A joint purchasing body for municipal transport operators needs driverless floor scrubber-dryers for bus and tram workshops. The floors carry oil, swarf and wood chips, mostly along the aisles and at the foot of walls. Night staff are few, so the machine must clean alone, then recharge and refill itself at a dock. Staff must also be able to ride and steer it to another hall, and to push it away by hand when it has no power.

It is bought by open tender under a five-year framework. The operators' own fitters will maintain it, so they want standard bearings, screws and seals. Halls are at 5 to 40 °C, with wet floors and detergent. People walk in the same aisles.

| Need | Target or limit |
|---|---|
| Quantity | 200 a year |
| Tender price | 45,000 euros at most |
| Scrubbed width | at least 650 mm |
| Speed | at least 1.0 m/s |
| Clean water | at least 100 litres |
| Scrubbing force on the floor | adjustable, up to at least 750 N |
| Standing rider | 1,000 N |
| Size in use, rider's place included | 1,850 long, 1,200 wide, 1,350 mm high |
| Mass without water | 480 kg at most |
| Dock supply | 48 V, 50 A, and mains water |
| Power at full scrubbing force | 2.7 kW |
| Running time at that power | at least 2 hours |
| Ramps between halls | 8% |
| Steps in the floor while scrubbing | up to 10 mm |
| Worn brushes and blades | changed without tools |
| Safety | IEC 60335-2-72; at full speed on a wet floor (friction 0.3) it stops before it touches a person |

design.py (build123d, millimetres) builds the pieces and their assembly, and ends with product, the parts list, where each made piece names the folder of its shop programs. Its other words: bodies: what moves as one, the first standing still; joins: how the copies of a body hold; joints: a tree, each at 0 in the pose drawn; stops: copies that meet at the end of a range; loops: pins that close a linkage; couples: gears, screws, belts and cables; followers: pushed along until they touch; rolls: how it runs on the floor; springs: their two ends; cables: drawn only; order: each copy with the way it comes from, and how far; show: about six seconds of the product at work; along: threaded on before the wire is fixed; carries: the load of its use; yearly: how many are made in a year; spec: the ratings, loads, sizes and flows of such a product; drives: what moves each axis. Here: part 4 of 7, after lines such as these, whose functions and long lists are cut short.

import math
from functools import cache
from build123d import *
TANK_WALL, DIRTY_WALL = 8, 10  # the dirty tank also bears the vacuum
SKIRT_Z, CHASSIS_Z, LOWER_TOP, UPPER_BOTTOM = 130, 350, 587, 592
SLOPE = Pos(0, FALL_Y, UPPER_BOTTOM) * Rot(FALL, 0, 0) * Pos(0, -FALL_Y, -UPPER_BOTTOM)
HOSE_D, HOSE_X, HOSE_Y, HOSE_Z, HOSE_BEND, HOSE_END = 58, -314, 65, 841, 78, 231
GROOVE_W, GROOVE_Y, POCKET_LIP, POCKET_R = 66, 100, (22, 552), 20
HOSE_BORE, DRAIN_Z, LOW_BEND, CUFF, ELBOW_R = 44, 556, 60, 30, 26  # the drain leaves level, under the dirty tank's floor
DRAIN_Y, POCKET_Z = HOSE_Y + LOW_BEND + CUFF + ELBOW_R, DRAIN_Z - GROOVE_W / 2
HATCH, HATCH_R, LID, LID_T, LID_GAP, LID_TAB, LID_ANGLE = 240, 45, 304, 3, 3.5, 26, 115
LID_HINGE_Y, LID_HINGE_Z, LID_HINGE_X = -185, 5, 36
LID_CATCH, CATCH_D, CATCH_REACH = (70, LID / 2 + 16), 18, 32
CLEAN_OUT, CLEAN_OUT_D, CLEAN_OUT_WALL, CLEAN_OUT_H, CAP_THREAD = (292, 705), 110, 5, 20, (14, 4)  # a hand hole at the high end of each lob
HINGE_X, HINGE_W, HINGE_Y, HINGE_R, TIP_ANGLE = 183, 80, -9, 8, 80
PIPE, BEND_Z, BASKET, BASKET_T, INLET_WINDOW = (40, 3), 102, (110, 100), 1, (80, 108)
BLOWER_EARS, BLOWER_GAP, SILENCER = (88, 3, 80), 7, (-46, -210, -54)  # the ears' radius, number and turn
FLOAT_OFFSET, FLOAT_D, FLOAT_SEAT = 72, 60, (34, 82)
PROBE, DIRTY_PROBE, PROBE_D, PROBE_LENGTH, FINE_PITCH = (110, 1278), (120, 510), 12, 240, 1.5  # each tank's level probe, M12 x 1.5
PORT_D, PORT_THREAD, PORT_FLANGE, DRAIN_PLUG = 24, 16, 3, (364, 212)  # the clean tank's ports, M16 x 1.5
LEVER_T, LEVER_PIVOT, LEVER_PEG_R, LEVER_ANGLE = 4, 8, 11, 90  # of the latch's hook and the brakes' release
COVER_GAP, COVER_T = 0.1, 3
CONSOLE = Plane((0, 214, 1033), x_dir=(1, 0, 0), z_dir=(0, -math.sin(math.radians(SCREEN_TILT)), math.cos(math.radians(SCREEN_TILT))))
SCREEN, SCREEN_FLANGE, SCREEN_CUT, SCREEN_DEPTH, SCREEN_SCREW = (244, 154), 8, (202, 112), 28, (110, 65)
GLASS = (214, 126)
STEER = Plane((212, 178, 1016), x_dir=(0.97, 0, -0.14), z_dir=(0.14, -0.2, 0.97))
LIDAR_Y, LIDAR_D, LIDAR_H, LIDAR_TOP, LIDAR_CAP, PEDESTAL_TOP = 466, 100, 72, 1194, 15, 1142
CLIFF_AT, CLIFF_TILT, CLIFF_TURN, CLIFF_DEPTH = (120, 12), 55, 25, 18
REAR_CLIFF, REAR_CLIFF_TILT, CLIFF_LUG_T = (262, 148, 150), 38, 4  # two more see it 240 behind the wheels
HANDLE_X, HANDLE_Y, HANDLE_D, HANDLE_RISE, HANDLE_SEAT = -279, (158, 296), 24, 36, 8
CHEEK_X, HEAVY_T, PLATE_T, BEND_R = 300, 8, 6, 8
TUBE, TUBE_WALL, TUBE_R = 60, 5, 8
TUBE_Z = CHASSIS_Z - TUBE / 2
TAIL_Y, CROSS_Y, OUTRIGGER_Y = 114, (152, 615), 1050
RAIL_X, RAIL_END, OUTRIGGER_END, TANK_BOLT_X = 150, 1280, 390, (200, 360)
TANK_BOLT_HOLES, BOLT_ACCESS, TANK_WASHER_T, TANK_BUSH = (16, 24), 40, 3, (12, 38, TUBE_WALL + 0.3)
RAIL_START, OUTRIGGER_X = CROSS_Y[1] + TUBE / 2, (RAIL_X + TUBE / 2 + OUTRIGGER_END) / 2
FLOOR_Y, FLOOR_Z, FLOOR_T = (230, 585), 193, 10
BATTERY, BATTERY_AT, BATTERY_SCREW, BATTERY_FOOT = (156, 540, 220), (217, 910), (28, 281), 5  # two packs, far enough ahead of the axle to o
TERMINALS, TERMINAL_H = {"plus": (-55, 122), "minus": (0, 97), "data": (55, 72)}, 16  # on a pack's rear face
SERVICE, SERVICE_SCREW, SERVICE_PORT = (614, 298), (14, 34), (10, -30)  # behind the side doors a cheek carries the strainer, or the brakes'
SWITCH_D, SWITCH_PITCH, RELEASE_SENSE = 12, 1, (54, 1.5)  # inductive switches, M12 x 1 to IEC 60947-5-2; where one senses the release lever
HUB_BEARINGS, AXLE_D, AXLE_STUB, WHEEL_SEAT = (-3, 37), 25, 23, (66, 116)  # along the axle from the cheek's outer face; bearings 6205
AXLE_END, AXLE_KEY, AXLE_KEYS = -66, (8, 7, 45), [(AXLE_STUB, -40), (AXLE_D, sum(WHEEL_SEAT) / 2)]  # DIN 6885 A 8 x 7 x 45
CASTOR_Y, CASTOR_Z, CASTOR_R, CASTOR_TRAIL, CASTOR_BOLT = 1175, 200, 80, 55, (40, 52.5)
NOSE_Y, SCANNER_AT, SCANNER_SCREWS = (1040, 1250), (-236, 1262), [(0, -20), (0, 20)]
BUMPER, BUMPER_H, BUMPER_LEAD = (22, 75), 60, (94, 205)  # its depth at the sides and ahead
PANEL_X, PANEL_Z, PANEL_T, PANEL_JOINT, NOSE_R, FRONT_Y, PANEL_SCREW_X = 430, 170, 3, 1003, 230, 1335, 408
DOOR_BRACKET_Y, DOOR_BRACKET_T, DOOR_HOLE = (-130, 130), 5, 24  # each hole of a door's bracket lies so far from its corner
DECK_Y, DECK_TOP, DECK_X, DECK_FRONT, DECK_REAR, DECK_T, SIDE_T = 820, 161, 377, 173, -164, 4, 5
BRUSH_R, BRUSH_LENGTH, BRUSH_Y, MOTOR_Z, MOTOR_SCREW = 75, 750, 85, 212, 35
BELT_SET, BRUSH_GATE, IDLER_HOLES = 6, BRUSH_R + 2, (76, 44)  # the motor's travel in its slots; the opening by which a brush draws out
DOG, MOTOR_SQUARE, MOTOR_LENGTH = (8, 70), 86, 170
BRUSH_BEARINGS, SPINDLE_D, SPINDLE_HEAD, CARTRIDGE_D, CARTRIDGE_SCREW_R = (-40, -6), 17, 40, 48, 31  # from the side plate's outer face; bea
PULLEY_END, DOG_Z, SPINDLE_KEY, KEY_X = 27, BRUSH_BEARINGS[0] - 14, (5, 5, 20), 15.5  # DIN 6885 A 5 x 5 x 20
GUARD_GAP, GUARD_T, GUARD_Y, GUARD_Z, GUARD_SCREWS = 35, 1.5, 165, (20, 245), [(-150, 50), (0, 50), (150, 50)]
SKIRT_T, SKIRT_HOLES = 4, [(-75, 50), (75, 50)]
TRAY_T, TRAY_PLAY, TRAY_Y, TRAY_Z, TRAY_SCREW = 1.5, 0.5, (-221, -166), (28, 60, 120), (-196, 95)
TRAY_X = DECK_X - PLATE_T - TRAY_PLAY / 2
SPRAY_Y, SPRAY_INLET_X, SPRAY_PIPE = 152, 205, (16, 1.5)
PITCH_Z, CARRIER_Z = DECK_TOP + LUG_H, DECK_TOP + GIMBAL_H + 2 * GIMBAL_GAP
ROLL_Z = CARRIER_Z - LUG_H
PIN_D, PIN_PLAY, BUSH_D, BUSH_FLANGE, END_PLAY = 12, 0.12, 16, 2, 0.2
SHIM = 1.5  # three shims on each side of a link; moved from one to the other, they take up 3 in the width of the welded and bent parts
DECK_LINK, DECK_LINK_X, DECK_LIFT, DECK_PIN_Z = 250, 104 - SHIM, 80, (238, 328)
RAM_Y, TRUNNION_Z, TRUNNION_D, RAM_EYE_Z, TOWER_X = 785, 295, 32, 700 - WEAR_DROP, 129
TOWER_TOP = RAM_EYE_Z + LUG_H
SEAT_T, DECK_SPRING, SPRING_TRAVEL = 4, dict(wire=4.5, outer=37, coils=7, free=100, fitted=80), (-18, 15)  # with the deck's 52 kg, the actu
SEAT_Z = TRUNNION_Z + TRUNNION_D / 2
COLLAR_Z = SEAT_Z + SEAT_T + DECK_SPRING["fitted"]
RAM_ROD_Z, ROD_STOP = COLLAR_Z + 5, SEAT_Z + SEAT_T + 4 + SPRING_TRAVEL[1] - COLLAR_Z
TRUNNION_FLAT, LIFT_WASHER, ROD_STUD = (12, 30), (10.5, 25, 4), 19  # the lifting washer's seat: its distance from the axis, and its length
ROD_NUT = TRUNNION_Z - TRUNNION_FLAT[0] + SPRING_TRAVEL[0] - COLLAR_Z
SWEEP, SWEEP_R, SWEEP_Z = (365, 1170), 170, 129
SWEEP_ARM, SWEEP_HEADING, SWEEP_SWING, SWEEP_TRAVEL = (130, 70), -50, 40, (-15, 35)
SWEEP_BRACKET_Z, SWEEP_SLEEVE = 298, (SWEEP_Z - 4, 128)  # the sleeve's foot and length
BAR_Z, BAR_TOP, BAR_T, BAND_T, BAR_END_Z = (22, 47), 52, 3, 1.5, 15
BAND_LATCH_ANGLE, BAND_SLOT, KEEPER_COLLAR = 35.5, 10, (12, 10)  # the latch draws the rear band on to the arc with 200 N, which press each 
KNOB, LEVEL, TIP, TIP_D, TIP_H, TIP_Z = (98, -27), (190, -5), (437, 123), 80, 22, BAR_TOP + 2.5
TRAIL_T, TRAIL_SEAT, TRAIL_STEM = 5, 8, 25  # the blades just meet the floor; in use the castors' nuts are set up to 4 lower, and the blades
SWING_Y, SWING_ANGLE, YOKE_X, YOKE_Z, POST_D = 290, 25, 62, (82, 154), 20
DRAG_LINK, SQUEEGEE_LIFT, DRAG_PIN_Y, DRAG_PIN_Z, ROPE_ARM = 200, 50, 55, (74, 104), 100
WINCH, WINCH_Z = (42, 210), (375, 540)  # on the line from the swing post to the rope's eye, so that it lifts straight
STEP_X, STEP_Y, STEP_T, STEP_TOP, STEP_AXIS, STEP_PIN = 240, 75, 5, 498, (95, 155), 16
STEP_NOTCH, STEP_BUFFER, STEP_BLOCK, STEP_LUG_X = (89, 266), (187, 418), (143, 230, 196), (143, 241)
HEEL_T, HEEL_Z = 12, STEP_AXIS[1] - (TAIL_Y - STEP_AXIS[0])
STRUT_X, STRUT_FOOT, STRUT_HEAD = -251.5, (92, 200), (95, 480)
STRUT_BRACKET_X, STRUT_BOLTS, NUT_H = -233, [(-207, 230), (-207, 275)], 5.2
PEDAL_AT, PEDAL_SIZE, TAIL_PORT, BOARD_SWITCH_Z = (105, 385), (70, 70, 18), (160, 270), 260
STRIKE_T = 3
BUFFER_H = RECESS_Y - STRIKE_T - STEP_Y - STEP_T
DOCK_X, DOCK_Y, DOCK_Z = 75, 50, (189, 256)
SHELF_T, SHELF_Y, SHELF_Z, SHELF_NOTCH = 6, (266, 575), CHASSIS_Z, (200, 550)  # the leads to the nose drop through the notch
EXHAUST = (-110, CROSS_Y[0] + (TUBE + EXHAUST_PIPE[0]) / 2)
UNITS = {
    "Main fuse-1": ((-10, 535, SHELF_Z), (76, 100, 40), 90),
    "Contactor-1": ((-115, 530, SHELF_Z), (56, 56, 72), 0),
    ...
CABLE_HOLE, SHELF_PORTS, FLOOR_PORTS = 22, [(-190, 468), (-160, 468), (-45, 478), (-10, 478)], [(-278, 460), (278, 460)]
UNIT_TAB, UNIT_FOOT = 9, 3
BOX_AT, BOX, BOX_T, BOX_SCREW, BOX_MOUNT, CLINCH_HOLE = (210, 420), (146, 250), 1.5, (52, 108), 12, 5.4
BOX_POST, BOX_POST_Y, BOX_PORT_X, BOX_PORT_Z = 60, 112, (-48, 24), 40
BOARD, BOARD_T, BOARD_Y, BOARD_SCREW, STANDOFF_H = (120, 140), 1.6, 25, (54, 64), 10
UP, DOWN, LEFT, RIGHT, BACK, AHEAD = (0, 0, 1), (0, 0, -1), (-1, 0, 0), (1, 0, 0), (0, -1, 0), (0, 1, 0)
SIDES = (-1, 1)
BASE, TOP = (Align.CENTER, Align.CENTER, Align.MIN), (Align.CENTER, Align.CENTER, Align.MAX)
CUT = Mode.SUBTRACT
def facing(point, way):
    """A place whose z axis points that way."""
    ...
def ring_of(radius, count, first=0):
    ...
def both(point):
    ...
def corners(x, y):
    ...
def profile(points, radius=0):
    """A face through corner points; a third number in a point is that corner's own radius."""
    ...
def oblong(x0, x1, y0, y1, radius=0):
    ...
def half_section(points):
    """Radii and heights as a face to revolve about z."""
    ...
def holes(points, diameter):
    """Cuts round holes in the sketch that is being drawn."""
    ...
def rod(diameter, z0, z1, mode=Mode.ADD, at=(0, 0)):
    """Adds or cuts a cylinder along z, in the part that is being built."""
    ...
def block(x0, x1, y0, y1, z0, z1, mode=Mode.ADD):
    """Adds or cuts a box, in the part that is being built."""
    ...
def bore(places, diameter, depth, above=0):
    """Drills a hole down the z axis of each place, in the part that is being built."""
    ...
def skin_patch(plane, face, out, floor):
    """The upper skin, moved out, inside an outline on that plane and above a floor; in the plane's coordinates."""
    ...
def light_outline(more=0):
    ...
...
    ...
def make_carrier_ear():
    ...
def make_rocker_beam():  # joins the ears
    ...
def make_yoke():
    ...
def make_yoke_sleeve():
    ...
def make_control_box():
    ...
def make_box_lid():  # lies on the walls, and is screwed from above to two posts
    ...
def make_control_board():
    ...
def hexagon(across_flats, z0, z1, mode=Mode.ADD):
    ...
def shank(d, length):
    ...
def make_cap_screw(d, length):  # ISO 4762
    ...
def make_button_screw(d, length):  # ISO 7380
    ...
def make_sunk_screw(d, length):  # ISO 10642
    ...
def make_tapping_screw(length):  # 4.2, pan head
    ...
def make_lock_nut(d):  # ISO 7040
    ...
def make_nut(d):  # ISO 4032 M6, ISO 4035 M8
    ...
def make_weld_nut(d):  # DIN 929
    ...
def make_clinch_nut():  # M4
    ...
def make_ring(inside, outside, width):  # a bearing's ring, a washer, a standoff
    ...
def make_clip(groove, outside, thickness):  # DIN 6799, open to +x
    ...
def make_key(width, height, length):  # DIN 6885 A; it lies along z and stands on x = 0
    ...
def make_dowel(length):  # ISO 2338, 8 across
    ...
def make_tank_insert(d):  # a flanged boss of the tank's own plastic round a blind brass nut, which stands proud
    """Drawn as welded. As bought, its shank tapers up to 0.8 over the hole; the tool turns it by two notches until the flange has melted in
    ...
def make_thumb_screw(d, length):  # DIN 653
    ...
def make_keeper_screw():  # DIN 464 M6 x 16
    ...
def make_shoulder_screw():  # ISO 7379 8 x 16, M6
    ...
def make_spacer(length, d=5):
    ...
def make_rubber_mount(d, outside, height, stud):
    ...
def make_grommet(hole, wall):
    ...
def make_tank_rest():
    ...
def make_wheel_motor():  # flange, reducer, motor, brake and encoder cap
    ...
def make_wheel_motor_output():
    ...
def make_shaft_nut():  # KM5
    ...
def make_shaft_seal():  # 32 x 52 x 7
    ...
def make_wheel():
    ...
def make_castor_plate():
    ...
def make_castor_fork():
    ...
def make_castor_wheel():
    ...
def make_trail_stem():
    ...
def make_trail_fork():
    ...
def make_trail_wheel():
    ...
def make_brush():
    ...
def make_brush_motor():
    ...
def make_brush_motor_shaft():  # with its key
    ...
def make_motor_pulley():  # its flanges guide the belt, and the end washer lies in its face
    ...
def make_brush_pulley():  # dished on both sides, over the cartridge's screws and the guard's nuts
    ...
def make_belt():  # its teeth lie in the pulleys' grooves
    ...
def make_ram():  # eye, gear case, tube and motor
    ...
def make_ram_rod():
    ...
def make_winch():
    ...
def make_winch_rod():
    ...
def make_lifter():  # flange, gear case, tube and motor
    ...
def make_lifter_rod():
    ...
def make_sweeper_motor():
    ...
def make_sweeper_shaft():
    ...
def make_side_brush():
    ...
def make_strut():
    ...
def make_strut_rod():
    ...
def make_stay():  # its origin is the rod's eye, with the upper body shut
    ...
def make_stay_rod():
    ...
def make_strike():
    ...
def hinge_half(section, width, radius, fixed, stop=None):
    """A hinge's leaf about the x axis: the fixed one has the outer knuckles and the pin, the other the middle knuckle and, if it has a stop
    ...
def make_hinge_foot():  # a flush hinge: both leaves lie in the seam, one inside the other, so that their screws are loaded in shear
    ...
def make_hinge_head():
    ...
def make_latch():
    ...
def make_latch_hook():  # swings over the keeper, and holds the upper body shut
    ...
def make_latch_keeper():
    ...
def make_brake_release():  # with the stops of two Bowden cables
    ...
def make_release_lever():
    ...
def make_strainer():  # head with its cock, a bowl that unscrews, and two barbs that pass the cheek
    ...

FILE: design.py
def make_lid_hinge_foot():
    with BuildPart() as leaf:
        add(hinge_half(profile([(-30, -LID_HINGE_Z), (-3, -LID_HINGE_Z), (-3, 0), (-9, 0), (-9, -2), (-30, -2)]), 100, 4.8, True))
        bore(within(LID_HINGE, moved(LAND_SCREWS, 3)), 4.5, 3)
    return leaf.part


def make_lid_hinge_head():
    top = LID_GAP - LID_HINGE_Z
    with BuildPart() as leaf:
        add(hinge_half(oblong(3, 30, top - 3.2, top), 100, 4.8, False, 180 - LID_ANGLE))
        bore(within(LID_HINGE, LID_SCREWS), 3, 8)
    return leaf.part


def make_catch_post():
    seat = LID_GAP + LID_T
    with BuildPart() as post:
        revolve(half_section(shank(6, 10) + [(3, 0), (7, 0), (7, seat), (4, seat), (4, seat + LEVER_T), (6, seat + LEVER_T), (6, seat + LEVER_T + 3), (0, seat + LEVER_T + 3)]), Axis.Z)
        hexagon(4, seat + LEVER_T, seat + LEVER_T + 3, CUT)
    return post.part


def make_lid_catch():  # turns over the lid's rim, and draws it down by its ramps
    r = CATCH_D / 2
    with BuildPart() as catch:
        with BuildSketch(Plane.XZ):
            half = [(2, 0), (r, 2), (r, LEVER_T), (2, LEVER_T), (2, 14)]
            add(profile(half + [(-x, z) for x, z in reversed(half)]))
        extrude(amount=CATCH_REACH)
        rod(CATCH_D + 2, 0, LEVER_T)
        rod(CATCH_D - 2, LEVER_T, 14, CUT)
        rod(8.1, 0, LEVER_T, CUT)
    return catch.part

def make_drain_hose():
    r, inside = HOSE_D / 2, HOSE_BORE / 2
    rise, run = HOSE_Z - HOSE_BEND - DRAIN_Z - LOW_BEND, HOSE_END - 10 - HOSE_X - HOSE_BEND

    def ribbed(length, cuff):
        ribs = [p for z in range(cuff, int(length) - 8, 10) for p in ((r, z), (r - 1.5, z + 3), (r, z + 6))]
        return half_section([(inside, 0), (r, 0), *ribs, (r, length), (inside, length)])

    with BuildPart() as hose:
        revolve(ribbed(rise, 24), Axis.Z)
        for bend in (Axis((0, LOW_BEND, 0), RIGHT), Axis((HOSE_BEND, 0, rise), AHEAD)):
            with BuildSketch(Plane.XY.offset(bend.position.Z)):
                Circle(r)
                Circle(inside, mode=CUT)
            revolve(axis=bend, revolution_arc=90)
        with BuildSketch(Plane(facing((0, LOW_BEND, -LOW_BEND), AHEAD))):
            Circle(r)
            Circle(inside, mode=CUT)
        extrude(amount=CUFF)
        outlet = facing((HOSE_BEND + run, 0, rise + HOSE_BEND), LEFT)
        revolve(outlet * ribbed(run, 130), Plane(outlet).location.z_axis)
        with Locations(facing((HOSE_BEND + run - 18, -24, rise + HOSE_BEND + 34), BACK)):  # the cap's strap
            with BuildSketch(mode=Mode.PRIVATE) as strap:
                with Locations((0, -6)):
                    SlotCenterToCenter(14, 36, rotation=90)
                    SlotCenterToCenter(14, 26, rotation=90, mode=CUT)
            add(extrude(strap.sketch, amount=3, mode=Mode.PRIVATE))
        bore([outlet * FLIP], HOSE_BORE, 60)
    return hose.part


def make_drain_cap():
    with BuildPart() as cap:
        revolve(half_section([(0, -16), (21, -16), (22.8, -12), (22.2, -10), (22.8, -6), (22.2, -4), (22.2, 0), (HOSE_D / 2 + 1, 0), (HOSE_D / 2 + 1, 9, 3), (0, 9)]), Axis.Z)
    return cap.part


def make_hose_clip():
    r, middle = HOSE_D / 2, GROOVE_Y - HOSE_Y
    with BuildPart() as clip:
        with BuildSketch(Plane.YZ):
            with Locations((0, middle)):
                Circle(r + 1.5)
            add(oblong(-12, 12, 0, middle))
            holes([(0, middle)], 2 * r)
            add(oblong(-9, 9, 1.5, middle), mode=CUT)
            add(oblong(-40, 40, middle + 7, 90), mode=CUT)
        extrude(amount=8, both=True)
        bore([Pos(0, 0, 1.5)], 4.5, 2)
    return clip.part


def make_drain_clamp():
    r = HOSE_D / 2 - 0.3
    with BuildPart() as clamp:
        rod(2 * r + 1.6, 0, 10)
        block(-5, 5, r, r + 4, 0, 10)
        rod(2 * r, 0, 10, CUT)
    return clamp.part


def make_drain_elbow():  # its mouth is flush with the tank's floor, and all of its bore lies lower
    r, inside, drop = HOSE_BORE / 2, HOSE_BORE / 2 - 3, DRAIN_Z - UPPER_BOTTOM
    start, spigot = drop + ELBOW_R, facing((0, -ELBOW_R, drop), BACK)
    with BuildPart() as elbow:
        revolve(half_section([(inside, start), (r, start), (r, -3), (HOSE_D / 2, -3), (HOSE_D / 2, 0), (r, 0), (r, DIRTY_WALL), (inside, DIRTY_WALL)]), Axis.Z)
        with BuildSketch(Plane.XY.offset(start)):
            Circle(r)
            Circle(inside, mode=CUT)
        revolve(axis=Axis((0, -ELBOW_R, start), LEFT), revolution_arc=90)
        revolve(spigot * half_section([(inside, 0), (r, 0), (r, CUFF - 8), (r + 0.8, CUFF - 8), (r - 0.5, CUFF), (inside, CUFF)]), spigot.z_axis)
    return elbow.part


def make_clean_out_neck():
    return make_ring(CLEAN_OUT_D - 2 * CLEAN_OUT_WALL, CLEAN_OUT_D, CLEAN_OUT_H + 2.5 * DIRTY_WALL)


def make_clean_out_cap():  # z = 0 is its seal on the neck's end
    r, skirt = CLEAN_OUT_D / 2, -CAP_THREAD[0]
    with BuildPart() as cap:
        revolve(half_section([(0, 0), (r, 0), (r, skirt), (r + 6, skirt), (r + 6, 5, 2), (0, 5)]), Axis.Z)
        for p in ring_of(r + 10, 12, 15):
            rod(12, skirt, 5, CUT, p)
    return cap.part


def make_inlet_elbow():  # its windows throw the water into the basket, away from the float
    with BuildPart() as elbow:
        rod(40, -12, INLET_WINDOW[1] + 5)
        rod(60, -3, 0)
        with BuildSketch(Plane.XY.offset(-12)):
            Circle(20)
        revolve(axis=Axis((0, -33, -12), LEFT), revolution_arc=90)
        with Locations(facing((0, -33, -45), BACK)):
            Cylinder(20, 45, align=BASE)
            Cylinder(17, 45, align=BASE, mode=CUT)
        with BuildSketch(Plane.XY.offset(-12)):
            Circle(17)
        revolve(axis=Axis((0, -33, -12), LEFT), revolution_arc=90, mode=CUT)
        rod(34, -12, INLET_WINDOW[1] + 2, CUT)
        block(-25, 0, -10, 10, *INLET_WINDOW, CUT)
        block(-10, 10, -25, 0, *INLET_WINDOW, CUT)
    return elbow.part


@cache
def make_barb(nipple, depth, flange):  # for 12 mm hose
    with BuildPart() as barb:
        revolve(half_section([(3.5, -depth), (nipple / 2, -depth), (nipple / 2, 0), (flange / 2, 0), (flange / 2, 3), (6, 3), (6, 20), (7, 20), (5.5, 28), (3.5, 28)]), Axis.Z)
    return barb.part


def make_tank_port():
    with BuildPart() as port:
        rod(PORT_D, -TANK_DEPTH, 0)
        rod(36, 0, PORT_FLANGE)
        rod(PORT_THREAD, -TANK_DEPTH, PORT_FLANGE, CUT)
    return port.part


def make_drain_plug():
    with BuildPart() as plug:
        rod(PORT_THREAD, -10, 0)
        hexagon(22, 0, 6)
    return plug.part


def make_tank_barb():  # unscrews through the cheek, so that the tank lifts off
    with BuildPart() as barb:
        add(make_drain_plug())
        add(make_barb(PORT_THREAD, 10, 20))
        rod(7, -10, 6, CUT)
    return barb.part


def make_filler():  # leans out through the fascia
    r, rise, bend, lean = 25, 4, 40, 45
    with BuildPart() as filler:
        revolve(half_section([(r - 3, -TANK_WALL), (r, -TANK_WALL), (r, 0), (33, 0), (33, 3), (r, 3), (r, rise), (r - 3, rise)]), Axis.Z)
        with BuildSketch(Plane.XY.offset(rise)):
            Circle(r)
            Circle(r - 3, mode=CUT)
        revolve(axis=Axis((0, bend, rise), LEFT), revolution_arc=lean)
        neck = Pos(0, bend, rise) * Rot(-lean, 0, 0) * Pos(0, -bend, 0)
        revolve(neck * half_section([(r - 3, 0), (r, 0), (r, 42), (32, 42), (32, 62, 3), (0, 62), (0, 58), (r - 3, 58)]), neck.z_axis)
    return filler.part


def make_return_bend():  # stretches over both pipes, and pulls off for rinsing
    r = PIPE[0] / 2
    with BuildPart() as bend:
        with BuildSketch(), Locations((0, FLOAT_OFFSET / 2)):
            Circle(r + 3)
            Circle(r - PIPE[1], mode=CUT)
        revolve(axis=Axis.X, revolution_arc=180)
        with BuildSketch(), GridLocations(0, FLOAT_OFFSET, 1, 2):
            Circle(r + 3)
            Circle(r - 0.5, mode=CUT)
        extrude(amount=-16)
    return bend.part


def make_float():
    with BuildPart() as ball:
        Sphere(FLOAT_D / 2)
    return ball.part


def make_blower():  # fan case with three ears, motor, and silencer
    with BuildPart() as blower:
        revolve(half_section([(0, -30), (20, -30), (20, -BLOWER_GAP), (72, -BLOWER_GAP, 8), (72, -80, 8), (50, -80), (50, -165), (38, -180), (0, -180)]), Axis.Z)
        with BuildSketch(Plane.XY.offset(-20)):
            with PolarLocations(BLOWER_EARS[0] - 14, *BLOWER_EARS[1:]):
                SlotCenterToCenter(28, 24)
            holes(ring_of(*BLOWER_EARS), 6.6)
        extrude(amount=-3)
        with Locations(facing(SILENCER, BACK)):
            rod(44, -190, -135)
            rod(66, -135, -25)
            rod(36, -25, 0)
            rod(32, -40, 0, CUT)
    return blower.part


def make_star_knob():
    with BuildPart() as knob:
        with BuildSketch(Plane.XY.offset(9)):
            Circle(31)
            holes(ring_of(31, 6), 21)
            fillet([v for v in vertices() if math.hypot(v.X, v.Y) > 30.9], 2)
        extrude(amount=14)
        revolve(half_section(shank(8, 20) + [(4, 0), (12, 0), (14, 9), (0, 9)]), Axis.Z)
        rod(20, 20, 23, CUT)
    return knob.part


def make_door_knob():
    with BuildPart() as knob:
        revolve(half_section(shank(6, 10) + [(3, 0), (7, 0), (7, 8), (13, 8), (13, 18, 3), (0, 18)]), Axis.Z)
    return knob.part


def make_sweeper_knob():  # its neck brings the grip out below the side brush's hub
    with BuildPart() as knob:
        revolve(half_section(shank(6, 16) + [(3, 0), (9, 0), (9, 26), (20, 26), (20, 40, 3), (0, 40)]), Axis.Z)
    return knob.part


def make_band_latch():  # foot, lever and threaded bail are drawn as one, shut past centre
    keeper, r = (BAND_LATCH.inverse() * BAND_SCREWS[1] * Pos(0, 0, 6.5)).position.X, KEEPER_COLLAR[0] / 2 + 0.1
    with BuildPart() as latch:
        block(-10, 16, -9, 9, 0, 1.5)
        with BuildSketch(Plane.XZ):
            add(profile([(-26, 8), (-10, 1.5), (16, 1.5), (16, 10, 4), (-8, 8), (-26, 11)], 0))
        extrude(amount=r + 0.5, both=True)
        with BuildSketch(Plane.XY.offset(1)):
            add(profile([(0, -r - 3), (keeper + r + 3, -r - 3, r + 2.9), (keeper + r + 3, r + 3, r + 2.9), (0, r + 3)]))
            SlotCenterPoint((keeper / 2, 0), (keeper, 0), 2 * r, mode=CUT)
        extrude(amount=3)
        with Locations(facing((11, 0, 6), AHEAD)):
            Cylinder(1.5, 18)
    return latch.part


def make_level():  # shows whether the bar lies level
    with BuildPart() as level:
        revolve(half_section([(0, 0), (16, 0), (16, 4, 1.5), (0, 4)]), Axis.Z)
    return level.part


def make_bumper():  # it stands 40 ahead of all that is hard
    def plan(side, ahead):
        x, y = PANEL_X + side, FRONT_Y + ahead
        return profile([(x, PANEL_JOINT), (x, y, NOSE_R + side), (-x, y, NOSE_R + side), (-x, PANEL_JOINT)])

    with BuildPart() as bumper:
        with BuildSketch(Plane.XY.offset(PANEL_Z + 2)):
            add(plan(*BUMPER))
            add(plan(0, 0), mode=CUT)
        extrude(amount=BUMPER_H)
    return bumper.part


# ---------------------------------------------------------------- bought units: electrics
def make_battery():
    (x, y, z), (a, b) = BATTERY, BATTERY_SCREW
    with BuildPart() as battery:
        with BuildSketch(Plane.XY.offset(BATTERY_FOOT)):
            RectangleRounded(x, y, 10)
        extrude(amount=z)
        with BuildSketch():
            with Locations((0, 20 - b), (0, b - 20)):
                RectangleRounded(2 * a + 30, 60, 6)
            holes(corners(a, b), 9)
        extrude(amount=BATTERY_FOOT)
        with Locations(*[facing((u, -y / 2, v), BACK) for u, v in TERMINALS.values()]):
            Cylinder(11, TERMINAL_H, align=BASE)
        with Locations((0, 0, BATTERY_FOOT + z)), GridLocations(0, y - 120, 1, 2):  # sunk handles
            Box(110, 70, 25, align=TOP, mode=CUT)
            Box(110, 16, 8, align=TOP)
    return battery.part


def make_unit(size, form="box", screw=5):
    """A bought unit on its foot plate: a box, a box with fins, a can or a lying motor, with one or two plug sockets on top."""
    x, y, z = size
    with BuildPart() as unit:
        with BuildSketch():
            RectangleRounded(*unit_foot(size), 5)
            holes(unit_holes(size), screw + 0.5)
        extrude(amount=UNIT_FOOT)
        if form == "can":
            rod(x, UNIT_FOOT, z - 8)
        elif form == "motor":
            block(-x / 2, x / 2, y / 2 - 45, y / 2, UNIT_FOOT, z - 8)
            with Locations(facing((0, -22, z / 2 - 5), AHEAD)):
                Cylinder(z / 2 - 7, y - 44)
        else:
            with BuildSketch():
                RectangleRounded(x, y, 4)
            extrude(amount=z - 8)
        if form == "fins":
            with Locations((0, 0, z - 20)), GridLocations(9, 0, int(x // 9) - 1, 1):
                Box(5, y - 60, 13, align=BASE, mode=CUT)
        for end in SIDES if form in ("box", "fins") else (0,):
            block(-x / 2 + 10, x / 2 - 10, end * (y / 2 - 15) - 9, end * (y / 2 - 15) + 9, z - 14, z)
    return unit.part


def make_dock_plug():  # two charging contacts and the fill coupling face down
    with BuildPart() as plug:
        block(-48, 48, -34, 0, -12, 11)
        for x in (-30, 30):
            block(x - 11, x + 11, -30, -6, -15, -12)
        rod(16, -15, -12, at=(0, -18))
        rod(9, -15, 0, CUT, (0, -18))
        bore([facing((at.position.X, 0, 0), AHEAD) for at in DOCK_PLUG_SCREWS], 5, 11)
    return plug.part


def make_probe():
    with BuildPart() as probe:
        revolve(half_section([(0, -PROBE_LENGTH), (4, -PROBE_LENGTH), (4, -TANK_WALL), (PROBE_D / 2, -TANK_WALL), (PROBE_D / 2, 0), (9, 0), (9, 20), (0, 20)]), Axis.Z)
        hexagon(22, 0, 8)
    return probe.part


def make_scanner():  # it hangs head down, and scans 125 above the floor
    with BuildPart() as scanner:
        with BuildSketch():
            RectangleRounded(80, 80, 10)
        extrude(amount=-55)
        revolve(half_section([(0, -55), (32, -55), (36, -88), (39, -88), (39, -95), (0, -95)]), Axis.Z)
        bore([Pos(*p) for p in SCANNER_SCREWS], 5, 9)
    return scanner.part


def make_pedal():  # its treadle lies under a rubber cap
    x, y, z = PEDAL_SIZE
    with BuildPart() as pedal:
        with BuildSketch():
            RectangleRounded(*unit_foot(PEDAL_SIZE), 5)
            holes(unit_holes(PEDAL_SIZE), 5.5)
        extrude(amount=UNIT_FOOT)
        with BuildSketch(Plane.YZ):
            add(profile([(-y / 2, 0), (y / 2, 0), (y / 2, z / 2, 3), (-y / 2, z, 3)]))
        extrude(amount=x / 2, both=True)
    return pedal.part


def make_inductive_switch(nose=0):  # with its lock nut
    with BuildPart() as switch:
        rod(SWITCH_D, -HEAVY_T - nose, 36)
        hexagon(17, 0, 4)
    return switch.part


def make_lidar():
    with BuildPart() as lidar:
        rod(LIDAR_D - 4, 0, LIDAR_H - LIDAR_CAP)
        rod(6, 0, 10, CUT)
    return lidar.part


def make_lidar_cap():
    with BuildPart() as cap:
        revolve(half_section([(0, 0), (LIDAR_D / 2, 0, 1), (LIDAR_D / 2, LIDAR_CAP, 3), (0, LIDAR_CAP)]), Axis.Z)
    return cap.part


def make_screen():
    with BuildPart() as screen:
        with BuildSketch():
            RectangleRounded(*SCREEN, 8)
        extrude(amount=SCREEN_FLANGE)
        with BuildSketch():
            RectangleRounded(SCREEN_CUT[0] - 2, SCREEN_CUT[1] - 2, 8)
        extrude(amount=-SCREEN_DEPTH)
        block(-GLASS[0] / 2 - 1.5, GLASS[0] / 2 + 1.5, -GLASS[1] / 2 - 1.5, GLASS[1] / 2 + 1.5, SCREEN_FLANGE - 1, SCREEN_FLANGE, CUT)
        for p in corners(*SCREEN_SCREW):
            rod(4, 0, 6, CUT, p)
    return screen.part


def make_screen_glass():
    with BuildPart() as glass:
        block(-GLASS[0] / 2, GLASS[0] / 2, -GLASS[1] / 2, GLASS[1] / 2, SCREEN_FLANGE - 1, SCREEN_FLANGE)
    return glass.part


def make_light_bar():
    with BuildPart() as bar:
        add(skin_patch(CONSOLE, light_outline(-0.1), COVER_GAP + COVER_T + 2, -160))
        add(skin_patch(CONSOLE, light_outline(2), COVER_GAP, -170), mode=CUT)
    return bar.part


@cache
def make_panel_unit(d, head, depth=26):
    """A unit that sits in a round panel hole: its threaded barrel, and its head as radii and heights."""
    with BuildPart() as unit:
        revolve(half_section([(0, -depth), (d / 2, -depth), (d / 2, 0), *head]), Axis.Z)
    return unit.part


def make_stop_button():
    return make_panel_unit(22, ((15, 0), (15, 7), (10, 7), (10, 15), (21, 15), (21, 26, 6), (0, 27)), 45)


def make_key_switch():
    with BuildPart() as switch:
        add(make_panel_unit(22, ((14, 0), (13, 6), (0, 6)), 40))
        with BuildSketch(Plane.XZ):
            add(profile([(-5, 6), (5, 6), (13, 14), (13, 32), (-13, 32), (-13, 14)], 2))
        extrude(amount=5, both=True)
    return switch.part


def make_selector():
    return make_panel_unit(22, ((14, 0), (13, 4), (6, 4), (5, 20, 3), (0, 20)))


def make_push_button():
    return make_panel_unit(12, ((8, 0), (7.5, 2), (5, 2), (5, 3.5, 1), (0, 3.5)), 20)


def make_camera():
    return make_panel_unit(22, ((14, 0), (13, 4), (9, 4), (6, 7), (0, 8)), 18)


def make_sonar():
    return make_panel_unit(22, ((14, 0), (13, 3), (9, 3), (9, 2), (0, 2)))


def make_cliff_sensor():
    return make_panel_unit(22, ((14, 0), (13, 4), (0, 4)), CLIFF_DEPTH)


def make_depth_camera():
    with BuildPart() as camera:
        with BuildSketch():
            SlotOverall(100, 26)
        extrude(amount=24)
        bore([Pos(x, 0, 24) for x in (-32, -8, 32)], 12, 1.5)
        for x in (-32, 32):
            rod(4, 0, 8, CUT, (x, 0))
    return camera.part


def make_encoder():
    with BuildPart() as encoder:
        revolve(half_section([(0, -34), (18, -34), (18, -COVER_T), (11, -COVER_T), (11, 7), (6.05, 7), (6.05, -20), (0, -20)]), Axis.Z)
    return encoder.part


def make_encoder_shaft():
    with BuildPart() as shaft:
        rod(12, -19.9, 10)
        with BuildSketch(Plane.XY.offset(10)):
            add(flatted(10, 4))
        extrude(amount=7.5)
        rod(5, 8, 18, CUT)
    return shaft.part


def make_spinner():
    with BuildPart() as knob:
        revolve(half_section(shank(6, 9) + [(3, 0), (7, 0), (5, 8), (5, 18), (0, 18)]), Axis.Z)
        with Locations((0, 0, 30)):
            Sphere(16)
    return knob.part


# ---------------------------------------------------------------- assembly
def clipped(pins, grip):
    return [at * Pos(0, 0, -grip) * FLIP for at in pins]


HUB_SCREWS = spread(HUBS, HUB_BOLTS, 12)
HUB_RINGS = [at * Pos(0, 0, z) for at in HUBS for z in HUB_BEARINGS]
HUB_KEYS = [at * Pos(d / 2 - 4, 0, z) for at in HUBS for d, z in AXLE_KEYS]
CASTOR_BOLTS = [at * FLIP for at in spread([CASTOR], corners(*CASTOR_BOLT), -6)]
CASTOR_WHEEL = facing((0, CASTOR_Y - CASTOR_TRAIL, CASTOR_R), RIGHT)
BRUSH_RINGS = [at * Pos(0, 0, z) for at in CARTRIDGES for z in BRUSH_BEARINGS]
CARTRIDGE_SCREWS = spread(CARTRIDGES, CARTRIDGE_HOLES, 4)
MOTOR_SCREWS = spread(BRUSH_MOTORS, corners(MOTOR_SCREW, MOTOR_SCREW))
SWEEPER_SCREWS = [at * FLIP for at in spread([SWEEPER], corners(18, 18), -PLATE_T)]
# On the driven spindles, the idle spindles, the motors' shafts, the side brush and its actuator
END_WASHERS = moved(DRIVEN_ENDS, PULLEY_END) + moved(IDLE_ENDS, BRUSH_BEARINGS[1] + 10) + moved(BRUSH_MOTORS, PULLEY_END) + [SWEEPER * Pos(0, 0, -40) * FLIP, LIFTER_END * FLIP]
BELT_ANGLE = math.degrees(math.atan2(MOTOR_Z - BRUSH_R, -BRUSH_Y))
GUARD_KNOBS, SKIRT_SCREWS = (spread(GUARDS, points, GUARD_T + SKIRT_T + BAND_T) for points in (GUARD_SCREWS, SKIRT_HOLES))
SKIRT_NUTS = [at * FLIP for at in spread(GUARDS, SKIRT_HOLES)]
LONG_SPACERS, SHORT_SPACERS = spread(GUARDS, GUARD_SCREWS[1:], -GUARD_GAP), spread(GUARDS, GUARD_SCREWS[:1], SIDE_T - GUARD_GAP)
IDLER_SCREWS = spread(IDLER_PLATES, both(IDLER_HOLES), SIDE_T)
DOGS = moved(DRIVEN_ENDS, DOG_Z) + moved(IDLE_ENDS, DOG_Z - SIDE_T)
TRAY_SCREWS = outward(DECK_FACE, DECK_Y + TRAY_SCREW[0], TRAY_SCREW[1])
PIN_CLIPS = clipped(LINK_PINS, LINK_GRIP) + clipped(GIMBAL_PINS, GIMBAL_GRIP) + clipped([RAM_PIN, ROCKER_PIN], RAM_GRIP)
YOKE_BUSHES = [SWING * Pos(0, 0, YOKE_Z[1] + 4) * FLIP, SWING * Pos(0, 0, YOKE_Z[0] + 4)]
YOKE_BUSHES += [SWEEP_PIVOT * Pos(0, 0, sum(SWEEP_SLEEVE)) * FLIP, SWEEP_PIVOT * Pos(0, 0, SWEEP_SLEEVE[0])]
POST_ENDS = [SWING * Pos(0, 0, YOKE_Z[0] + 2 - END_PLAY) * FLIP, SWEEP_PIVOT * Pos(0, 0, SWEEP_POST_Z[0]) * FLIP]
PEGS = [at * FLIP for at in spread([SWING], FLOOR_PEGS, FLOOR_Z)] + spread([SWING], YOKE_PEGS, YOKE_Z[1]) + [SWEEP_PEG]
STRUT = Pos(STRUT_X, *STRUT_FOOT) * Rot(-STRUT_ANGLE, 0, 0)
BUFFERS = moved(STRIKES, STRIKE_T)
BOX_MOUNTS = spread([CONTROL], corners(*BOX_SCREW), -BOX_MOUNT)
RELAY_SCREWS = spread([RELAY], unit_holes(RELAY_SIZE), UNIT_FOOT)
CLINCH_NUTS = [at * FLIP for at in moved(RELAY_SCREWS, -UNIT_FOOT - BOX_T) + moved(BOX_POSTS, -BOX_T)]
# Under the three switches, the two sonars and the three cameras, and on the steering encoder and the five cliff sensors
PANEL_NUTS = under_cover(SWITCHES + SONARS, 14) + [at * FLIP for at in moved(CAMERAS, -COVER_T)] + [STEER.location]
PANEL_NUTS += [at * FLIP for at in moved(REAR_CLIFFS, -CLIFF_LUG_T) + moved(FRONT_CLIFFS, -COVER_T)]
BUTTON_NUTS = under_cover(PUSH_BUTTONS, 9)
WASHER_SEATS = [LIDAR * Pos(0, 0, -COVER_T) * FLIP, *moved(HANDLE_FEET, HANDLE_SEAT)]
OUTLET = facing((HOSE_END - 10, HOSE_Y, HOSE_Z), RIGHT)
SERVICE_SCREWS = spread([RELEASE, STRAINER], both(SERVICE_SCREW), LEVER_T)
LATCH_SCREWS = spread([LATCH], LATCH_HOLES, LEVER_T)

if __name__ == "__main__":
    cheek, cross_tube, rail, outrigger, lug, peg, step_lug = make_cheek(), make_cross_tube(), make_rail(), make_outrigger(), make_lug(), make_peg(), make_step_lug()
    deck_link, drag_link, link_bush, link_pin = make_deck_link(), make_drag_link(), make_link_bush(), make_link_pin()
    cartridge, spindle_sleeve, end_washer, dowel, blade_peg = make_cartridge(), make_spindle_sleeve(), make_end_washer(), make_dowel(DOG[1]), make_blade_peg()
    assembly = Compound(children=[
        *[at * cheek for at in paired(CHEEK_X, HEAVY_T)],  # Cheek
        *[Pos(0, y, TUBE_Z) * cross_tube for y in CROSS_Y],  # Cross tube
        *[Pos(side * RAIL_X, (RAIL_START + RAIL_END) / 2, TUBE_Z) * Rot(0, 0, 90) * rail for side in SIDES],  # Rail
        *[Pos(side * OUTRIGGER_X, OUTRIGGER_Y, TUBE_Z) * Rot(0, 0, 90 - 90 * side) * outrigger for side in SIDES],  # Outrigger
        Pos(0, 0, FLOOR_Z) * make_base_plate(),  # Base plate-1
        Pos(0, 0, CHASSIS_Z) * make_battery_floor(),  # Battery floor-1
        Plane.XZ.offset(-TAIL_Y - HEAVY_T).location * make_tail_plate(),  # Tail plate-1
        *[Pos(0, *STEP_AXIS) * at * step_lug for x in STEP_LUG_X for at in paired(x, HEAVY_T)],  # Step lug
        *[at * make_cliff_lug() for at in moved(REAR_CLIFFS, -CLIFF_LUG_T)],  # Cliff lug
        Pos() * make_nose_bracket(),  # Nose bracket-1
        SCANNER * make_scanner_bracket(),  # Scanner bracket-1
        *[Pos(0, RAM_Y, CHASSIS_Z) * at * make_tower_post() for at in paired(TOWER_X, PLATE_T)],  # Tower post
        Pos(0, RAM_Y, TOWER_TOP) * make_tower_top(),  # Tower top-1
        *[at * lug for at in RAM_LUGS + ROLL_LUGS + ROCKER_LUGS],  # Lug
        Pos(0, 0, SWEEP_BRACKET_Z) * make_sweeper_bracket(),  # Sweeper bracket-1
        SWEEP_PIVOT * Pos(0, 0, SWEEP_BRACKET_Z) * make_sweeper_post(),  # Sweeper post-1
        *[at * FLIP * make_sweeper_pin() for at in SWEEP_PINS],  # Sweeper pin
        Plane.XZ.offset(-CROSS_Y[0] - TUBE / 2 - PLATE_T).location * make_winch_post(),  # Winch post-1
        Pos(0, 0, SHELF_Z - SHELF_T) * make_shelf(),  # Shelf-1
        upright(STAY_STUDS[1].position.X - PLATE_T) * make_stay_post(),  # Stay post-1
        Pos(*EXHAUST) * make_exhaust_pipe(),  # Exhaust pipe-1
        SWING * Pos(0, 0, FLOOR_Z) * make_swing_post(),  # Swing post-1
        *[at * peg for at in PEGS],  # Peg

        *[at * make_axle_housing() for at in HUBS],  # Axle housing
        *[at * make_axle() for at in HUBS],  # Axle
        *[at * make_ring(25, 33.6, 15) for at in HUB_RINGS],  # Axle bearing inner
        *[at * make_ring(33.8, 52, 15) for at in HUB_RINGS],  # Axle bearing outer
        *[at * make_axle_sleeve() for at in moved(HUBS, HUB_BEARINGS[0] + 15)],  # Axle sleeve
        *[at * make_shaft_nut() for at in moved(HUBS, HUB_BEARINGS[0] - 7)],  # Axle nut
        *[at * make_shaft_seal() for at in moved(HUBS, HUB_BEARINGS[1] + 17)],  # Axle seal
        *[at * make_key(*AXLE_KEY) for at in HUB_KEYS],  # Axle key
        *[at * make_wheel_motor() for at in HUBS],  # Wheel motor
        *[at * make_wheel_motor_output() for at in HUBS],  # Wheel motor output
        *[at * make_cap_screw(10, 35) for at in HUB_SCREWS],  # Hub screw
        *[at * make_wheel() for at in HUBS],  # Wheel
        *[at * make_wheel_washer() for at in moved(HUBS, WHEEL_SEAT[1])],  # Wheel washer
        *[at * make_button_screw(10, 20) for at in moved(HUBS, WHEEL_SEAT[1] + 5)],  # Wheel screw
        RELEASE * make_brake_release(),  # Brake release-1
        RELEASE * make_release_lever(),  # Release lever-1
        RELEASE_SWITCH * make_inductive_switch(LEVER_T - RELEASE_SENSE[1]),  # Release switch-1
        CASTOR * make_castor_plate(),  # Castor plate-1
        CASTOR * make_castor_fork(),  # Castor fork-1
        CASTOR_WHEEL * make_castor_wheel(),  # Castor wheel-1
        *[at * make_cap_screw(10, 25) for at in CASTOR_BOLTS],  # Castor bolt
        *[at * make_lock_nut(10) for at in spread([CASTOR], corners(*CASTOR_BOLT), PLATE_T)],  # Castor nut

        DECK * make_deck_housing(),  # Deck housing-1
        DECK * upright(-DECK_FACE) * make_left_deck_side(),  # Left deck side-1
        DECK * upright(DECK_X) * make_right_deck_side(),  # Right deck side-1
        *[at * make_idler_plate() for at in IDLER_PLATES],  # Idler plate
        *[at * make_thumb_screw(5, 10) for at in IDLER_SCREWS],  # Idler screw
        *[at * make_deck_lug() for at in PITCH_LUGS],  # Deck lug
        DECK * Pos(0, SPRAY_Y, DECK_TOP - DECK_T - SPRAY_PIPE[0] / 2) * make_spray_pipe(),  # Spray pipe-1
        DECK * Pos(SPRAY_INLET_X, SPRAY_Y, DECK_TOP) * make_barb(9, 6, 17),  # Spray inlet-1
        *[facing((0, DECK_Y + side * BRUSH_Y, BRUSH_R), RIGHT) * make_brush() for side in SIDES],  # Brush
        *[at * cartridge for at in CARTRIDGES],  # Cartridge
        *[at * make_ring(17, 22.8, 10) for at in BRUSH_RINGS],  # Brush bearing inner
        *[at * make_ring(23, 35, 10) for at in BRUSH_RINGS],  # Brush bearing outer
        *[at * spindle_sleeve for at in moved(CARTRIDGES, BRUSH_BEARINGS[0] + 10)],  # Spindle sleeve
        *[at * make_drive_spindle() for at in DRIVEN_ENDS],  # Drive spindle
        *[at * make_idler_spindle() for at in IDLE_ENDS],  # Idler spindle
        *[at * facing((0, -DOG[1] / 2, 0), AHEAD) * dowel for at in DOGS],  # Drive dog
        *[at * Pos(SPINDLE_D / 2 - 3, 0, KEY_X) * make_key(*SPINDLE_KEY) for at in DRIVEN_ENDS],  # Spindle key
        *[at * make_button_screw(5, 10) for at in CARTRIDGE_SCREWS],  # Cartridge screw

        *[at * make_brush_pulley() for at in DRIVEN_ENDS],  # Brush pulley
        *[at * make_brush_motor() for at in BRUSH_MOTORS],  # Brush motor
        *[at * make_brush_motor_shaft() for at in BRUSH_MOTORS],  # Brush motor shaft
        *[at * make_button_screw(6, 16) for at in MOTOR_SCREWS],  # Motor screw
        *[at * make_motor_pulley() for at in BRUSH_MOTORS],  # Motor pulley
        *[at * Rot(0, 0, BELT_ANGLE + 90 - 90 * side) * make_belt() for at, side in zip(DRIVEN_ENDS, SIDES)],  # Belt
        *[at * end_washer for at in END_WASHERS],  # End washer
        *[at * make_button_screw(6, 12) for at in moved(END_WASHERS[:6] + END_WASHERS[7:], 3)],  # End screw
        *[at * make_spacer(GUARD_GAP) for at in LONG_SPACERS],  # Guard spacer
        *[at * make_spacer(GUARD_GAP - SIDE_T) for at in SHORT_SPACERS],  # Short spacer
        *[at * make_belt_guard() for at in GUARDS],  # Belt guard
        *[at * make_deck_skirt() for at in moved(GUARDS, GUARD_T)],  # Deck skirt
        *[at * make_skirt_strip() for at in moved(GUARDS, GUARD_T + SKIRT_T)],  # Skirt strip
        *[at * make_weld_nut(5) for at in SKIRT_NUTS],  # Skirt nut
        *[at * make_button_screw(5, 12) for at in SKIRT_SCREWS],  # Skirt screw
        *[at * make_thumb_screw(5, 16) for at in GUARD_KNOBS],  # Guard screw
        TRAY * make_debris_tray(),  # Debris tray-1
        *[TRAY * at * make_tray_end() for at in paired(TRAY_X, PLATE_T)],  # Tray end
        *[at * make_thumb_screw(6, 12) for at in TRAY_SCREWS],  # Tray screw
        DECK * Pos(0, 0, (PITCH_Z + ROLL_Z) / 2) * make_gimbal_block(),  # Gimbal block-1
        *[at * make_gimbal_pin() for at in GIMBAL_PINS],  # Gimbal pin
        DECK * Pos(0, 0, CARRIER_Z) * make_deck_carrier(),  # Deck carrier-1
        *[arm * at * deck_link for arm in DECK_ARMS for at in paired(DECK_LINK_X, HEAVY_T)],  # Deck link
        *[arm * facing((0, DECK_LINK / 2, 0), RIGHT) * make_deck_tie() for arm in DECK_ARMS],  # Deck tie
        *[at * link_bush for at in PIVOTS + ROCKER_BUSHES],  # Link bush
        *[at * link_pin for at in LINK_PINS],  # Link pin
        *[at * make_ring(PIN_D, 18, SHIM) for at in LINK_SHIMS],  # Link shim
        *[at * make_clip(9, 18.5, 1.1) for at in PIN_CLIPS],  # Pin clip
        facing((0, RAM_Y, TRUNNION_Z), RIGHT) * make_trunnion(),  # Trunnion-1
        Pos(0, RAM_Y, SEAT_Z) * make_spring_seat(),  # Spring seat-1
        Pos(0, RAM_Y, SEAT_Z + SEAT_T) * make_deck_spring(),  # Deck spring-1
        Pos(0, RAM_Y, COLLAR_Z) * make_push_rod(),  # Push rod-1
        Pos(0, RAM_Y, COLLAR_Z + ROD_NUT) * FLIP * make_ring(*LIFT_WASHER),  # Lifting washer-1
        Pos(0, RAM_Y, COLLAR_Z + ROD_NUT - LIFT_WASHER[2]) * FLIP * make_lock_nut(10),  # Lifting nut-1
        Pos(0, RAM_Y, RAM_EYE_Z) * make_ram(),  # Deck actuator-1
        Pos(0, RAM_Y, RAM_ROD_Z) * make_ram_rod(),  # Deck actuator rod-1
        *[at * make_actuator_pin() for at in (RAM_PIN, ROCKER_PIN)],  # Actuator pin
        SWEEP_PIVOT * Pos(0, 0, SWEEP_Z) * make_sweeper_arm(),  # Sweeper arm-1
        SWEEP_PIVOT * Pos(0, 0, SWEEP_SLEEVE[0]) * make_sweeper_sleeve(),  # Sweeper sleeve-1
        SWEEP_HOOK * make_sweeper_spring(),  # Sweeper spring-1
        LIFTER * make_lifter(),  # Sweeper actuator-1
        LIFTER_END * make_lifter_rod(),  # Sweeper actuator rod-1
        SWEEPER * make_sweeper_motor(),  # Sweeper motor-1
        SWEEPER * make_sweeper_shaft(),  # Sweeper shaft-1
        *[at * make_cap_screw(5, 12) for at in SWEEPER_SCREWS + LIFTER_SCREWS],  # Sweeper screw
        SWEEP_PIVOT * Pos(SWEEP_ARM[0], 0) * make_side_brush(),  # Side brush-1
        END_WASHERS[6] * Pos(0, 0, 3) * make_sweeper_knob(),  # Sweeper knob-1

        SWING * make_yoke(),  # Yoke-1
        SWING * Pos(0, 0, YOKE_Z[0] + 4) * make_yoke_sleeve(),  # Yoke sleeve-1
        *[at * make_yoke_bush() for at in YOKE_BUSHES],  # Yoke bush
        *[at * make_yoke_washer() for at in POST_ENDS],  # Yoke washer
        *[at * make_button_screw(8, 16) for at in moved(POST_ENDS, 3)],  # Yoke screw
        *[at * make_centring_spring() for at in CENTRING],  # Centring spring
        *[arm * at * drag_link for arm in DRAG_ARMS for at in paired(DRAG_LINK_X, HEAVY_T)],  # Drag link
        *[arm * facing((0, DRAG_LINK - 34, 0), RIGHT) * make_drag_tie() for arm in DRAG_ARMS],  # Drag tie
        Pos(0, 0, BAR_TOP) * make_carrier_plate(),  # Carrier plate-1
        *[Pos(0, DRAG_PIN_Y, 0) * at * make_carrier_ear() for at in paired(YOKE_X - PLATE_T, PLATE_T)],  # Carrier ear
        ROCKER * make_rocker_beam(),  # Rocker beam-1
        Pos(0, 0, BAR_Z[1]) * make_bar_top(),  # Bar top-1
        REAR_ARC * make_rear_wall(),  # Rear wall-1
        FRONT_ARC * make_front_wall(),  # Front wall-1
        REAR_ARC * make_rear_blade(),  # Rear blade-1
        FRONT_ARC * make_front_blade(),  # Front blade-1
        REAR_ARC * make_rear_band(),  # Rear band-1
        FRONT_ARC * make_front_band(),  # Front band-1
        *[at * make_bar_end() for at in BAR_ENDS],  # Bar end
        *[at * blade_peg for at in BLADE_PEGS],  # Blade peg
        *[at * make_weld_nut(6) for at in BAND_NUTS],  # Band nut
        *[Pos(*p, BAR_Z[1]) * FLIP * make_weld_nut(8) for p in both(KNOB)],  # Knob nut
        *[at * make_keeper_screw() for at in BAND_SCREWS[:2]],  # Keeper screw
        *[at * make_thumb_screw(6, 16) for at in BAND_SCREWS[2:]],  # Band screw
        BAND_LATCH * make_band_latch(),  # Band latch-1
        *[Pos(*p, BAR_TOP + 5) * make_star_knob() for p in both(KNOB)],  # Star knob
        *[Pos(*p, BAR_TOP) * make_level() for p in both(LEVEL)],  # Bubble level
        Pos(0, 0, BAR_TOP) * make_nozzle(),  # Nozzle-1
        *[Pos(*p, BAR_TOP + 6) * make_cap_screw(5, 12) for p in NOZZLE_SCREWS],  # Nozzle screw
        *[Pos(*p, BAR_TOP) * make_ring(13, 24, 2.5) for p in both(TIP)],  # Roller washer
        *[Pos(*p, TIP_Z) * make_tip_roller() for p in both(TIP)],  # Tip roller
        *[Pos(*p, BAR_TOP) * make_roller_pin() for p in both(TIP)],  # Roller pin
        *[Pos(*p, BAR_Z[1]) * FLIP * make_lock_nut(6) for p in both(TIP)],  # Roller nut
        *[at * make_trail_bracket() for at in TRAIL_BRACKETS],  # Trail bracket
        *[at * make_trail_stem() for at in TRAILS],  # Trail stem
        *[at * make_trail_fork() for at in TRAIL_FORKS],  # Trail fork
        *[at * make_trail_wheel() for at in TRAIL_WHEELS],  # Trail wheel
        *[at * make_nut(8) for at in moved(TRAILS, TRAIL_SEAT - 4)],  # Setting nut
        *[at * make_lock_nut(8) for at in moved(TRAILS, TRAIL_SEAT + TRAIL_T)],  # Trail nut
        Pos(*WINCH, WINCH_Z[0]) * make_winch(),  # Squeegee actuator-1
        Pos(*WINCH, WINCH_Z[0]) * make_winch_rod(),  # Squeegee actuator rod-1
        *[at * make_button_screw(6, 10) for at in WINCH_SCREWS],  # Actuator screw

        Pos() * make_footboard(),  # Footboard-1
        *[facing((side * (STEP_BLOCK[0] + STEP_BLOCK[1]) / 2, STEP_Y, (HEEL_Z + STEP_BLOCK[2]) / 2), BACK) * make_heel_block() for side in SIDES],  # Heel block
        Plane.XZ.offset(-STEP_Y - STEP_T - 3).location * make_tread(),  # Tread-1
        PEDAL * Pos(0, 0, -PLATE_T) * make_pedal_plate(),  # Pedal plate-1
        PEDAL * make_pedal(),  # Pedal-1
        *[at * make_button_screw(5, 8) for at in spread([PEDAL], unit_holes(PEDAL_SIZE), UNIT_FOOT)],  # Pedal screw
        BOARD_SWITCH * make_inductive_switch(),  # Board switch-1
        facing((TAIL_PORT[0], TAIL_Y, TAIL_PORT[1]), BACK) * make_grommet(CABLE_HOLE, HEAVY_T),  # Tail grommet-1
        *[at * make_rubber_mount(8, 25, BUFFER_H, 0) for at in BUFFERS],  # Magnetic buffer
        *[at * make_ring(8.4, 24, 2) for at in moved(BUFFERS, BUFFER_H + STEP_T)],  # Buffer washer
        *[at * make_button_screw(8, 16) for at in moved(BUFFERS, BUFFER_H + STEP_T + 2)],  # Buffer screw
        *[at * make_strike() for at in STRIKES],  # Strike
        *[at * make_step_pin() for at in STEP_PINS],  # Step pin
        *[at * make_clip(12, 23, 1.3) for at in clipped(STEP_PINS, STEP_GRIP)],  # Step clip
        STRUT * make_strut(),  # Gas spring-1
        STRUT * make_strut_rod(),  # Gas spring rod-1
        *[at * make_shoulder_screw() for at in STRUT_STUDS + STAY_STUDS],  # Gas spring screw
        *[at * make_nut(6) for at in (STRUT_STUDS[0] * Pos(0, 0, -STEP_T) * FLIP, STRUT_STUDS[1] * FLIP)],  # Gas spring nut
        Pos() * make_strut_bracket(),  # Strut bracket-1
        *[facing((x, TAIL_Y + HEAVY_T, z), AHEAD) * make_cap_screw(6, 16) for x, z in STRUT_BOLTS],  # Strut bolt
        Pos(0, TAIL_Y, DOCK_PLUG_SCREWS[0].position.Z) * make_dock_plug(),  # Dock plug-1
        *[at * make_cap_screw(5, 16) for at in DOCK_PLUG_SCREWS],  # Dock plug screw
        Pos(0, TAIL_Y, DOCK_Z[0]) * make_dock_hood(),  # Dock hood-1
        *[at * make_tapping_screw(19) for at in DOCK_SCREWS],  # Dock hood screw

        *[at * make_battery() for at in BATTERIES],  # Battery
        *[at * make_cap_screw(8, 12) for at in BATTERY_SCREWS],  # Battery screw
        unit_place("Main fuse-1") * make_unit(UNITS["Main fuse-1"][1]),  # Main fuse-1
        *[unit_place(name) * make_unit(UNITS[name][1], "can") for name in ("Contactor-1", "Contactor-2")],  # Contactor
        unit_place("Precharge resistor-1") * make_unit(UNITS["Precharge resistor-1"][1]),  # Precharge resistor-1
        unit_place("Drive fuses-1") * make_unit(UNITS["Drive fuses-1"][1]),  # Drive fuses-1
        unit_place("Key relay-1") * make_unit(UNITS["Key relay-1"][1]),  # Key relay-1
        unit_place("Traction driver-1") * make_unit(UNITS["Traction driver-1"][1], "fins"),  # Traction driver-1
        unit_place("Brush driver-1") * make_unit(UNITS["Brush driver-1"][1], "fins"),  # Brush driver-1
        unit_place("Converter-1") * make_unit(UNITS["Converter-1"][1], "fins"),  # Converter-1
        unit_place("Pump-1") * make_unit(UNITS["Pump-1"][1], "motor"),  # Pump-1
        unit_place("Water valve-1") * make_unit(UNITS["Water valve-1"][1], "can"),  # Water valve-1
        STRAINER * make_strainer(),  # Strainer-1
        *[at * make_cap_screw(5, 12) for at in SERVICE_SCREWS],  # Service screw
        *[at * make_cap_screw(5, 8) for at in UNIT_SCREWS],  # Unit screw
        *[at * make_rubber_mount(5, 15, BOX_MOUNT, SHELF_T) for at in BOX_MOUNTS],  # Box mount
        CONTROL * make_control_box(),  # Control box-1
        *[at * make_cap_screw(5, 8) for at in moved(BOX_MOUNTS, BOX_MOUNT + BOX_T)],  # Box screw
        *[at * make_grommet(32, BOX_T) for at in BOX_PORTS],  # Grommet
        *[Pos(*p, SHELF_Z) * make_grommet(CABLE_HOLE, SHELF_T) for p in SHELF_PORTS],  # Shelf grommet
        *[Pos(*p, FLOOR_Z + FLOOR_T) * make_grommet(CABLE_HOLE, FLOOR_T) for p in FLOOR_PORTS],  # Floor grommet
        *[at * make_ring(3, 4.2, STANDOFF_H) for at in spread([CONTROL], BOARD_POSTS)],  # Standoff
        CONTROL * Pos(0, BOARD_Y, STANDOFF_H) * make_control_board(),  # Control board-1
        *[at * make_cap_screw(3, 8) for at in spread([CONTROL], BOARD_POSTS, STANDOFF_H + BOARD_T)],  # Board screw
        RELAY * make_unit(RELAY_SIZE, "box", 4),  # Safety relay-1
        *[at * make_clinch_nut() for at in CLINCH_NUTS],  # Clinch nut
        *[at * make_button_screw(4, 8) for at in RELAY_SCREWS],  # Relay screw
        CONTROL * make_box_lid(),  # Box lid-1
        *[at * make_spacer(BOX_POST, 4) for at in BOX_POSTS],  # Box post
        *[at * make_button_screw(4, 8) for at in moved(BOX_POSTS, BOX_POST + BOX_T)],  # Box lid screw
        SCANNER * make_scanner(),  # Scanner-1
        *[at * make_cap_screw(5, 12) for at in spread([SCANNER], SCANNER_SCREWS, PLATE_T)],  # Scanner screw
        *[at * make_cliff_sensor() for at in REAR_CLIFFS + FRONT_CLIFFS],  # Cliff sensor

        Pos() * make_clean_tank(),  # Clean tank-1
        *[at * make_tank_insert(6) for at in LOWER_INSERTS + UPPER_INSERTS],  # Small insert
        *[at * make_tank_insert(8) for at in TANK_BOLTS],  # Large insert
        *[at * make_tank_insert(4) for at in POD_SCREWS + COVER_INSERTS],  # Cover insert
        *[at * make_ring(9, 28, TANK_WASHER_T) for at in moved(TANK_BOLTS[:2], TUBE_WALL)],  # Tank washer
        *[at * make_tank_bush() for at in TANK_BOLTS[2:]],  # Tank bush
        *[at * make_cap_screw(8, 20) for at in moved(moved(TANK_BOLTS[:2], TUBE_WALL) + moved(TANK_BOLTS[2:], TANK_BUSH[2]), TANK_WASHER_T)],  # Tank bolt
        *[at * make_tank_port() for at in TANK_PORTS],  # Tank port
        *[at * make_tank_barb() for at in BARBS],  # Tank barb
        *[at * make_drain_plug() for at in PLUGS],  # Drain plug
        FILLER_SEAT * make_filler(),  # Filler-1
        *[at * make_probe() for at in PROBES],  # Level probe
        *[at * make_tank_rest() for at in RESTS],  # Tank rest
        *[at * make_door_bracket() for at in DOOR_BRACKETS],  # Door bracket
        *[at * make_side_door() for at in DOORS],  # Side door
        *[at * make_door_knob() for at in DOOR_SCREWS],  # Door screw
        Pos() * make_nose_skirt(),  # Nose skirt-1
        Pos() * make_bumper(),  # Bumper-1
        *[at * make_button_screw(6, 12) for at in NOSE_SCREWS],  # Panel screw
        Pos(0, 0, LOWER_TOP) * make_rear_pod(),  # Rear pod-1
        *[at * make_button_screw(4, 10) for at in moved(POD_SCREWS, 3)],  # Pod screw
        *[at * make_hinge_foot() for at in HINGES],  # Hinge foot
        *[at * make_hinge_head() for at in HINGES],  # Hinge head
        *[at * facing((-HINGE_W / 2, 0, 0), RIGHT) * make_dowel(HINGE_W) for at in HINGES],  # Hinge pin
        *[at * make_sunk_screw(6, 16) for at in moved(LOWER_HINGE_SEATS, HINGE_LEAF)],  # Hinge foot screw
        *[at * make_sunk_screw(6, 16) for at in moved(UPPER_HINGE_SEATS, HINGE_LEAF)],  # Hinge head screw
        STAY * make_stay(),  # Stay-1
        STAY * make_stay_rod(),  # Stay rod-1
        SLOPE * make_stay_bracket(),  # Stay bracket-1
        *[at * make_button_screw(6, 16) for at in moved(STAY_SEATS, PLATE_T) + moved(DOOR_SEATS, DOOR_BRACKET_T)],  # Bracket screw
        LATCH * make_latch(),  # Latch-1
        LATCH * make_latch_hook(),  # Latch hook-1
        *[at * make_button_screw(6, 12) for at in LATCH_SCREWS],  # Latch screw
        KEEPER * make_latch_keeper(),  # Latch keeper-1

        Pos() * make_dirty_tank(),  # Dirty tank-1
        *[at * make_well_post() for at in WELL_POSTS],  # Well post
        *[at * make_rear_hatch_post() for at in HATCH_POSTS[:2]],  # Rear hatch post
        *[at * make_front_hatch_post() for at in HATCH_POSTS[2:]],  # Front hatch post
        *[at * FLIP * make_clean_out_neck() for at in moved(CLEAN_OUTS, CLEAN_OUT_H)],  # Cleanout neck
        *[at * make_clean_out_cap() for at in moved(CLEAN_OUTS, CLEAN_OUT_H)],  # Cleanout cap
        DRAIN * make_drain_elbow(),  # Drain elbow-1
        Pos(HOSE_X, HOSE_Y, DRAIN_Z + LOW_BEND) * make_drain_hose(),  # Drain hose-1
        facing((HOSE_X, DRAIN_Y - ELBOW_R - 8, DRAIN_Z), BACK) * Rot(0, 0, 135) * make_drain_clamp(),  # Drain clamp-1
        OUTLET * make_drain_cap(),  # Drain cap-1
        *[at * make_hose_clip() for at in HOSE_CLIPS],  # Hose clip
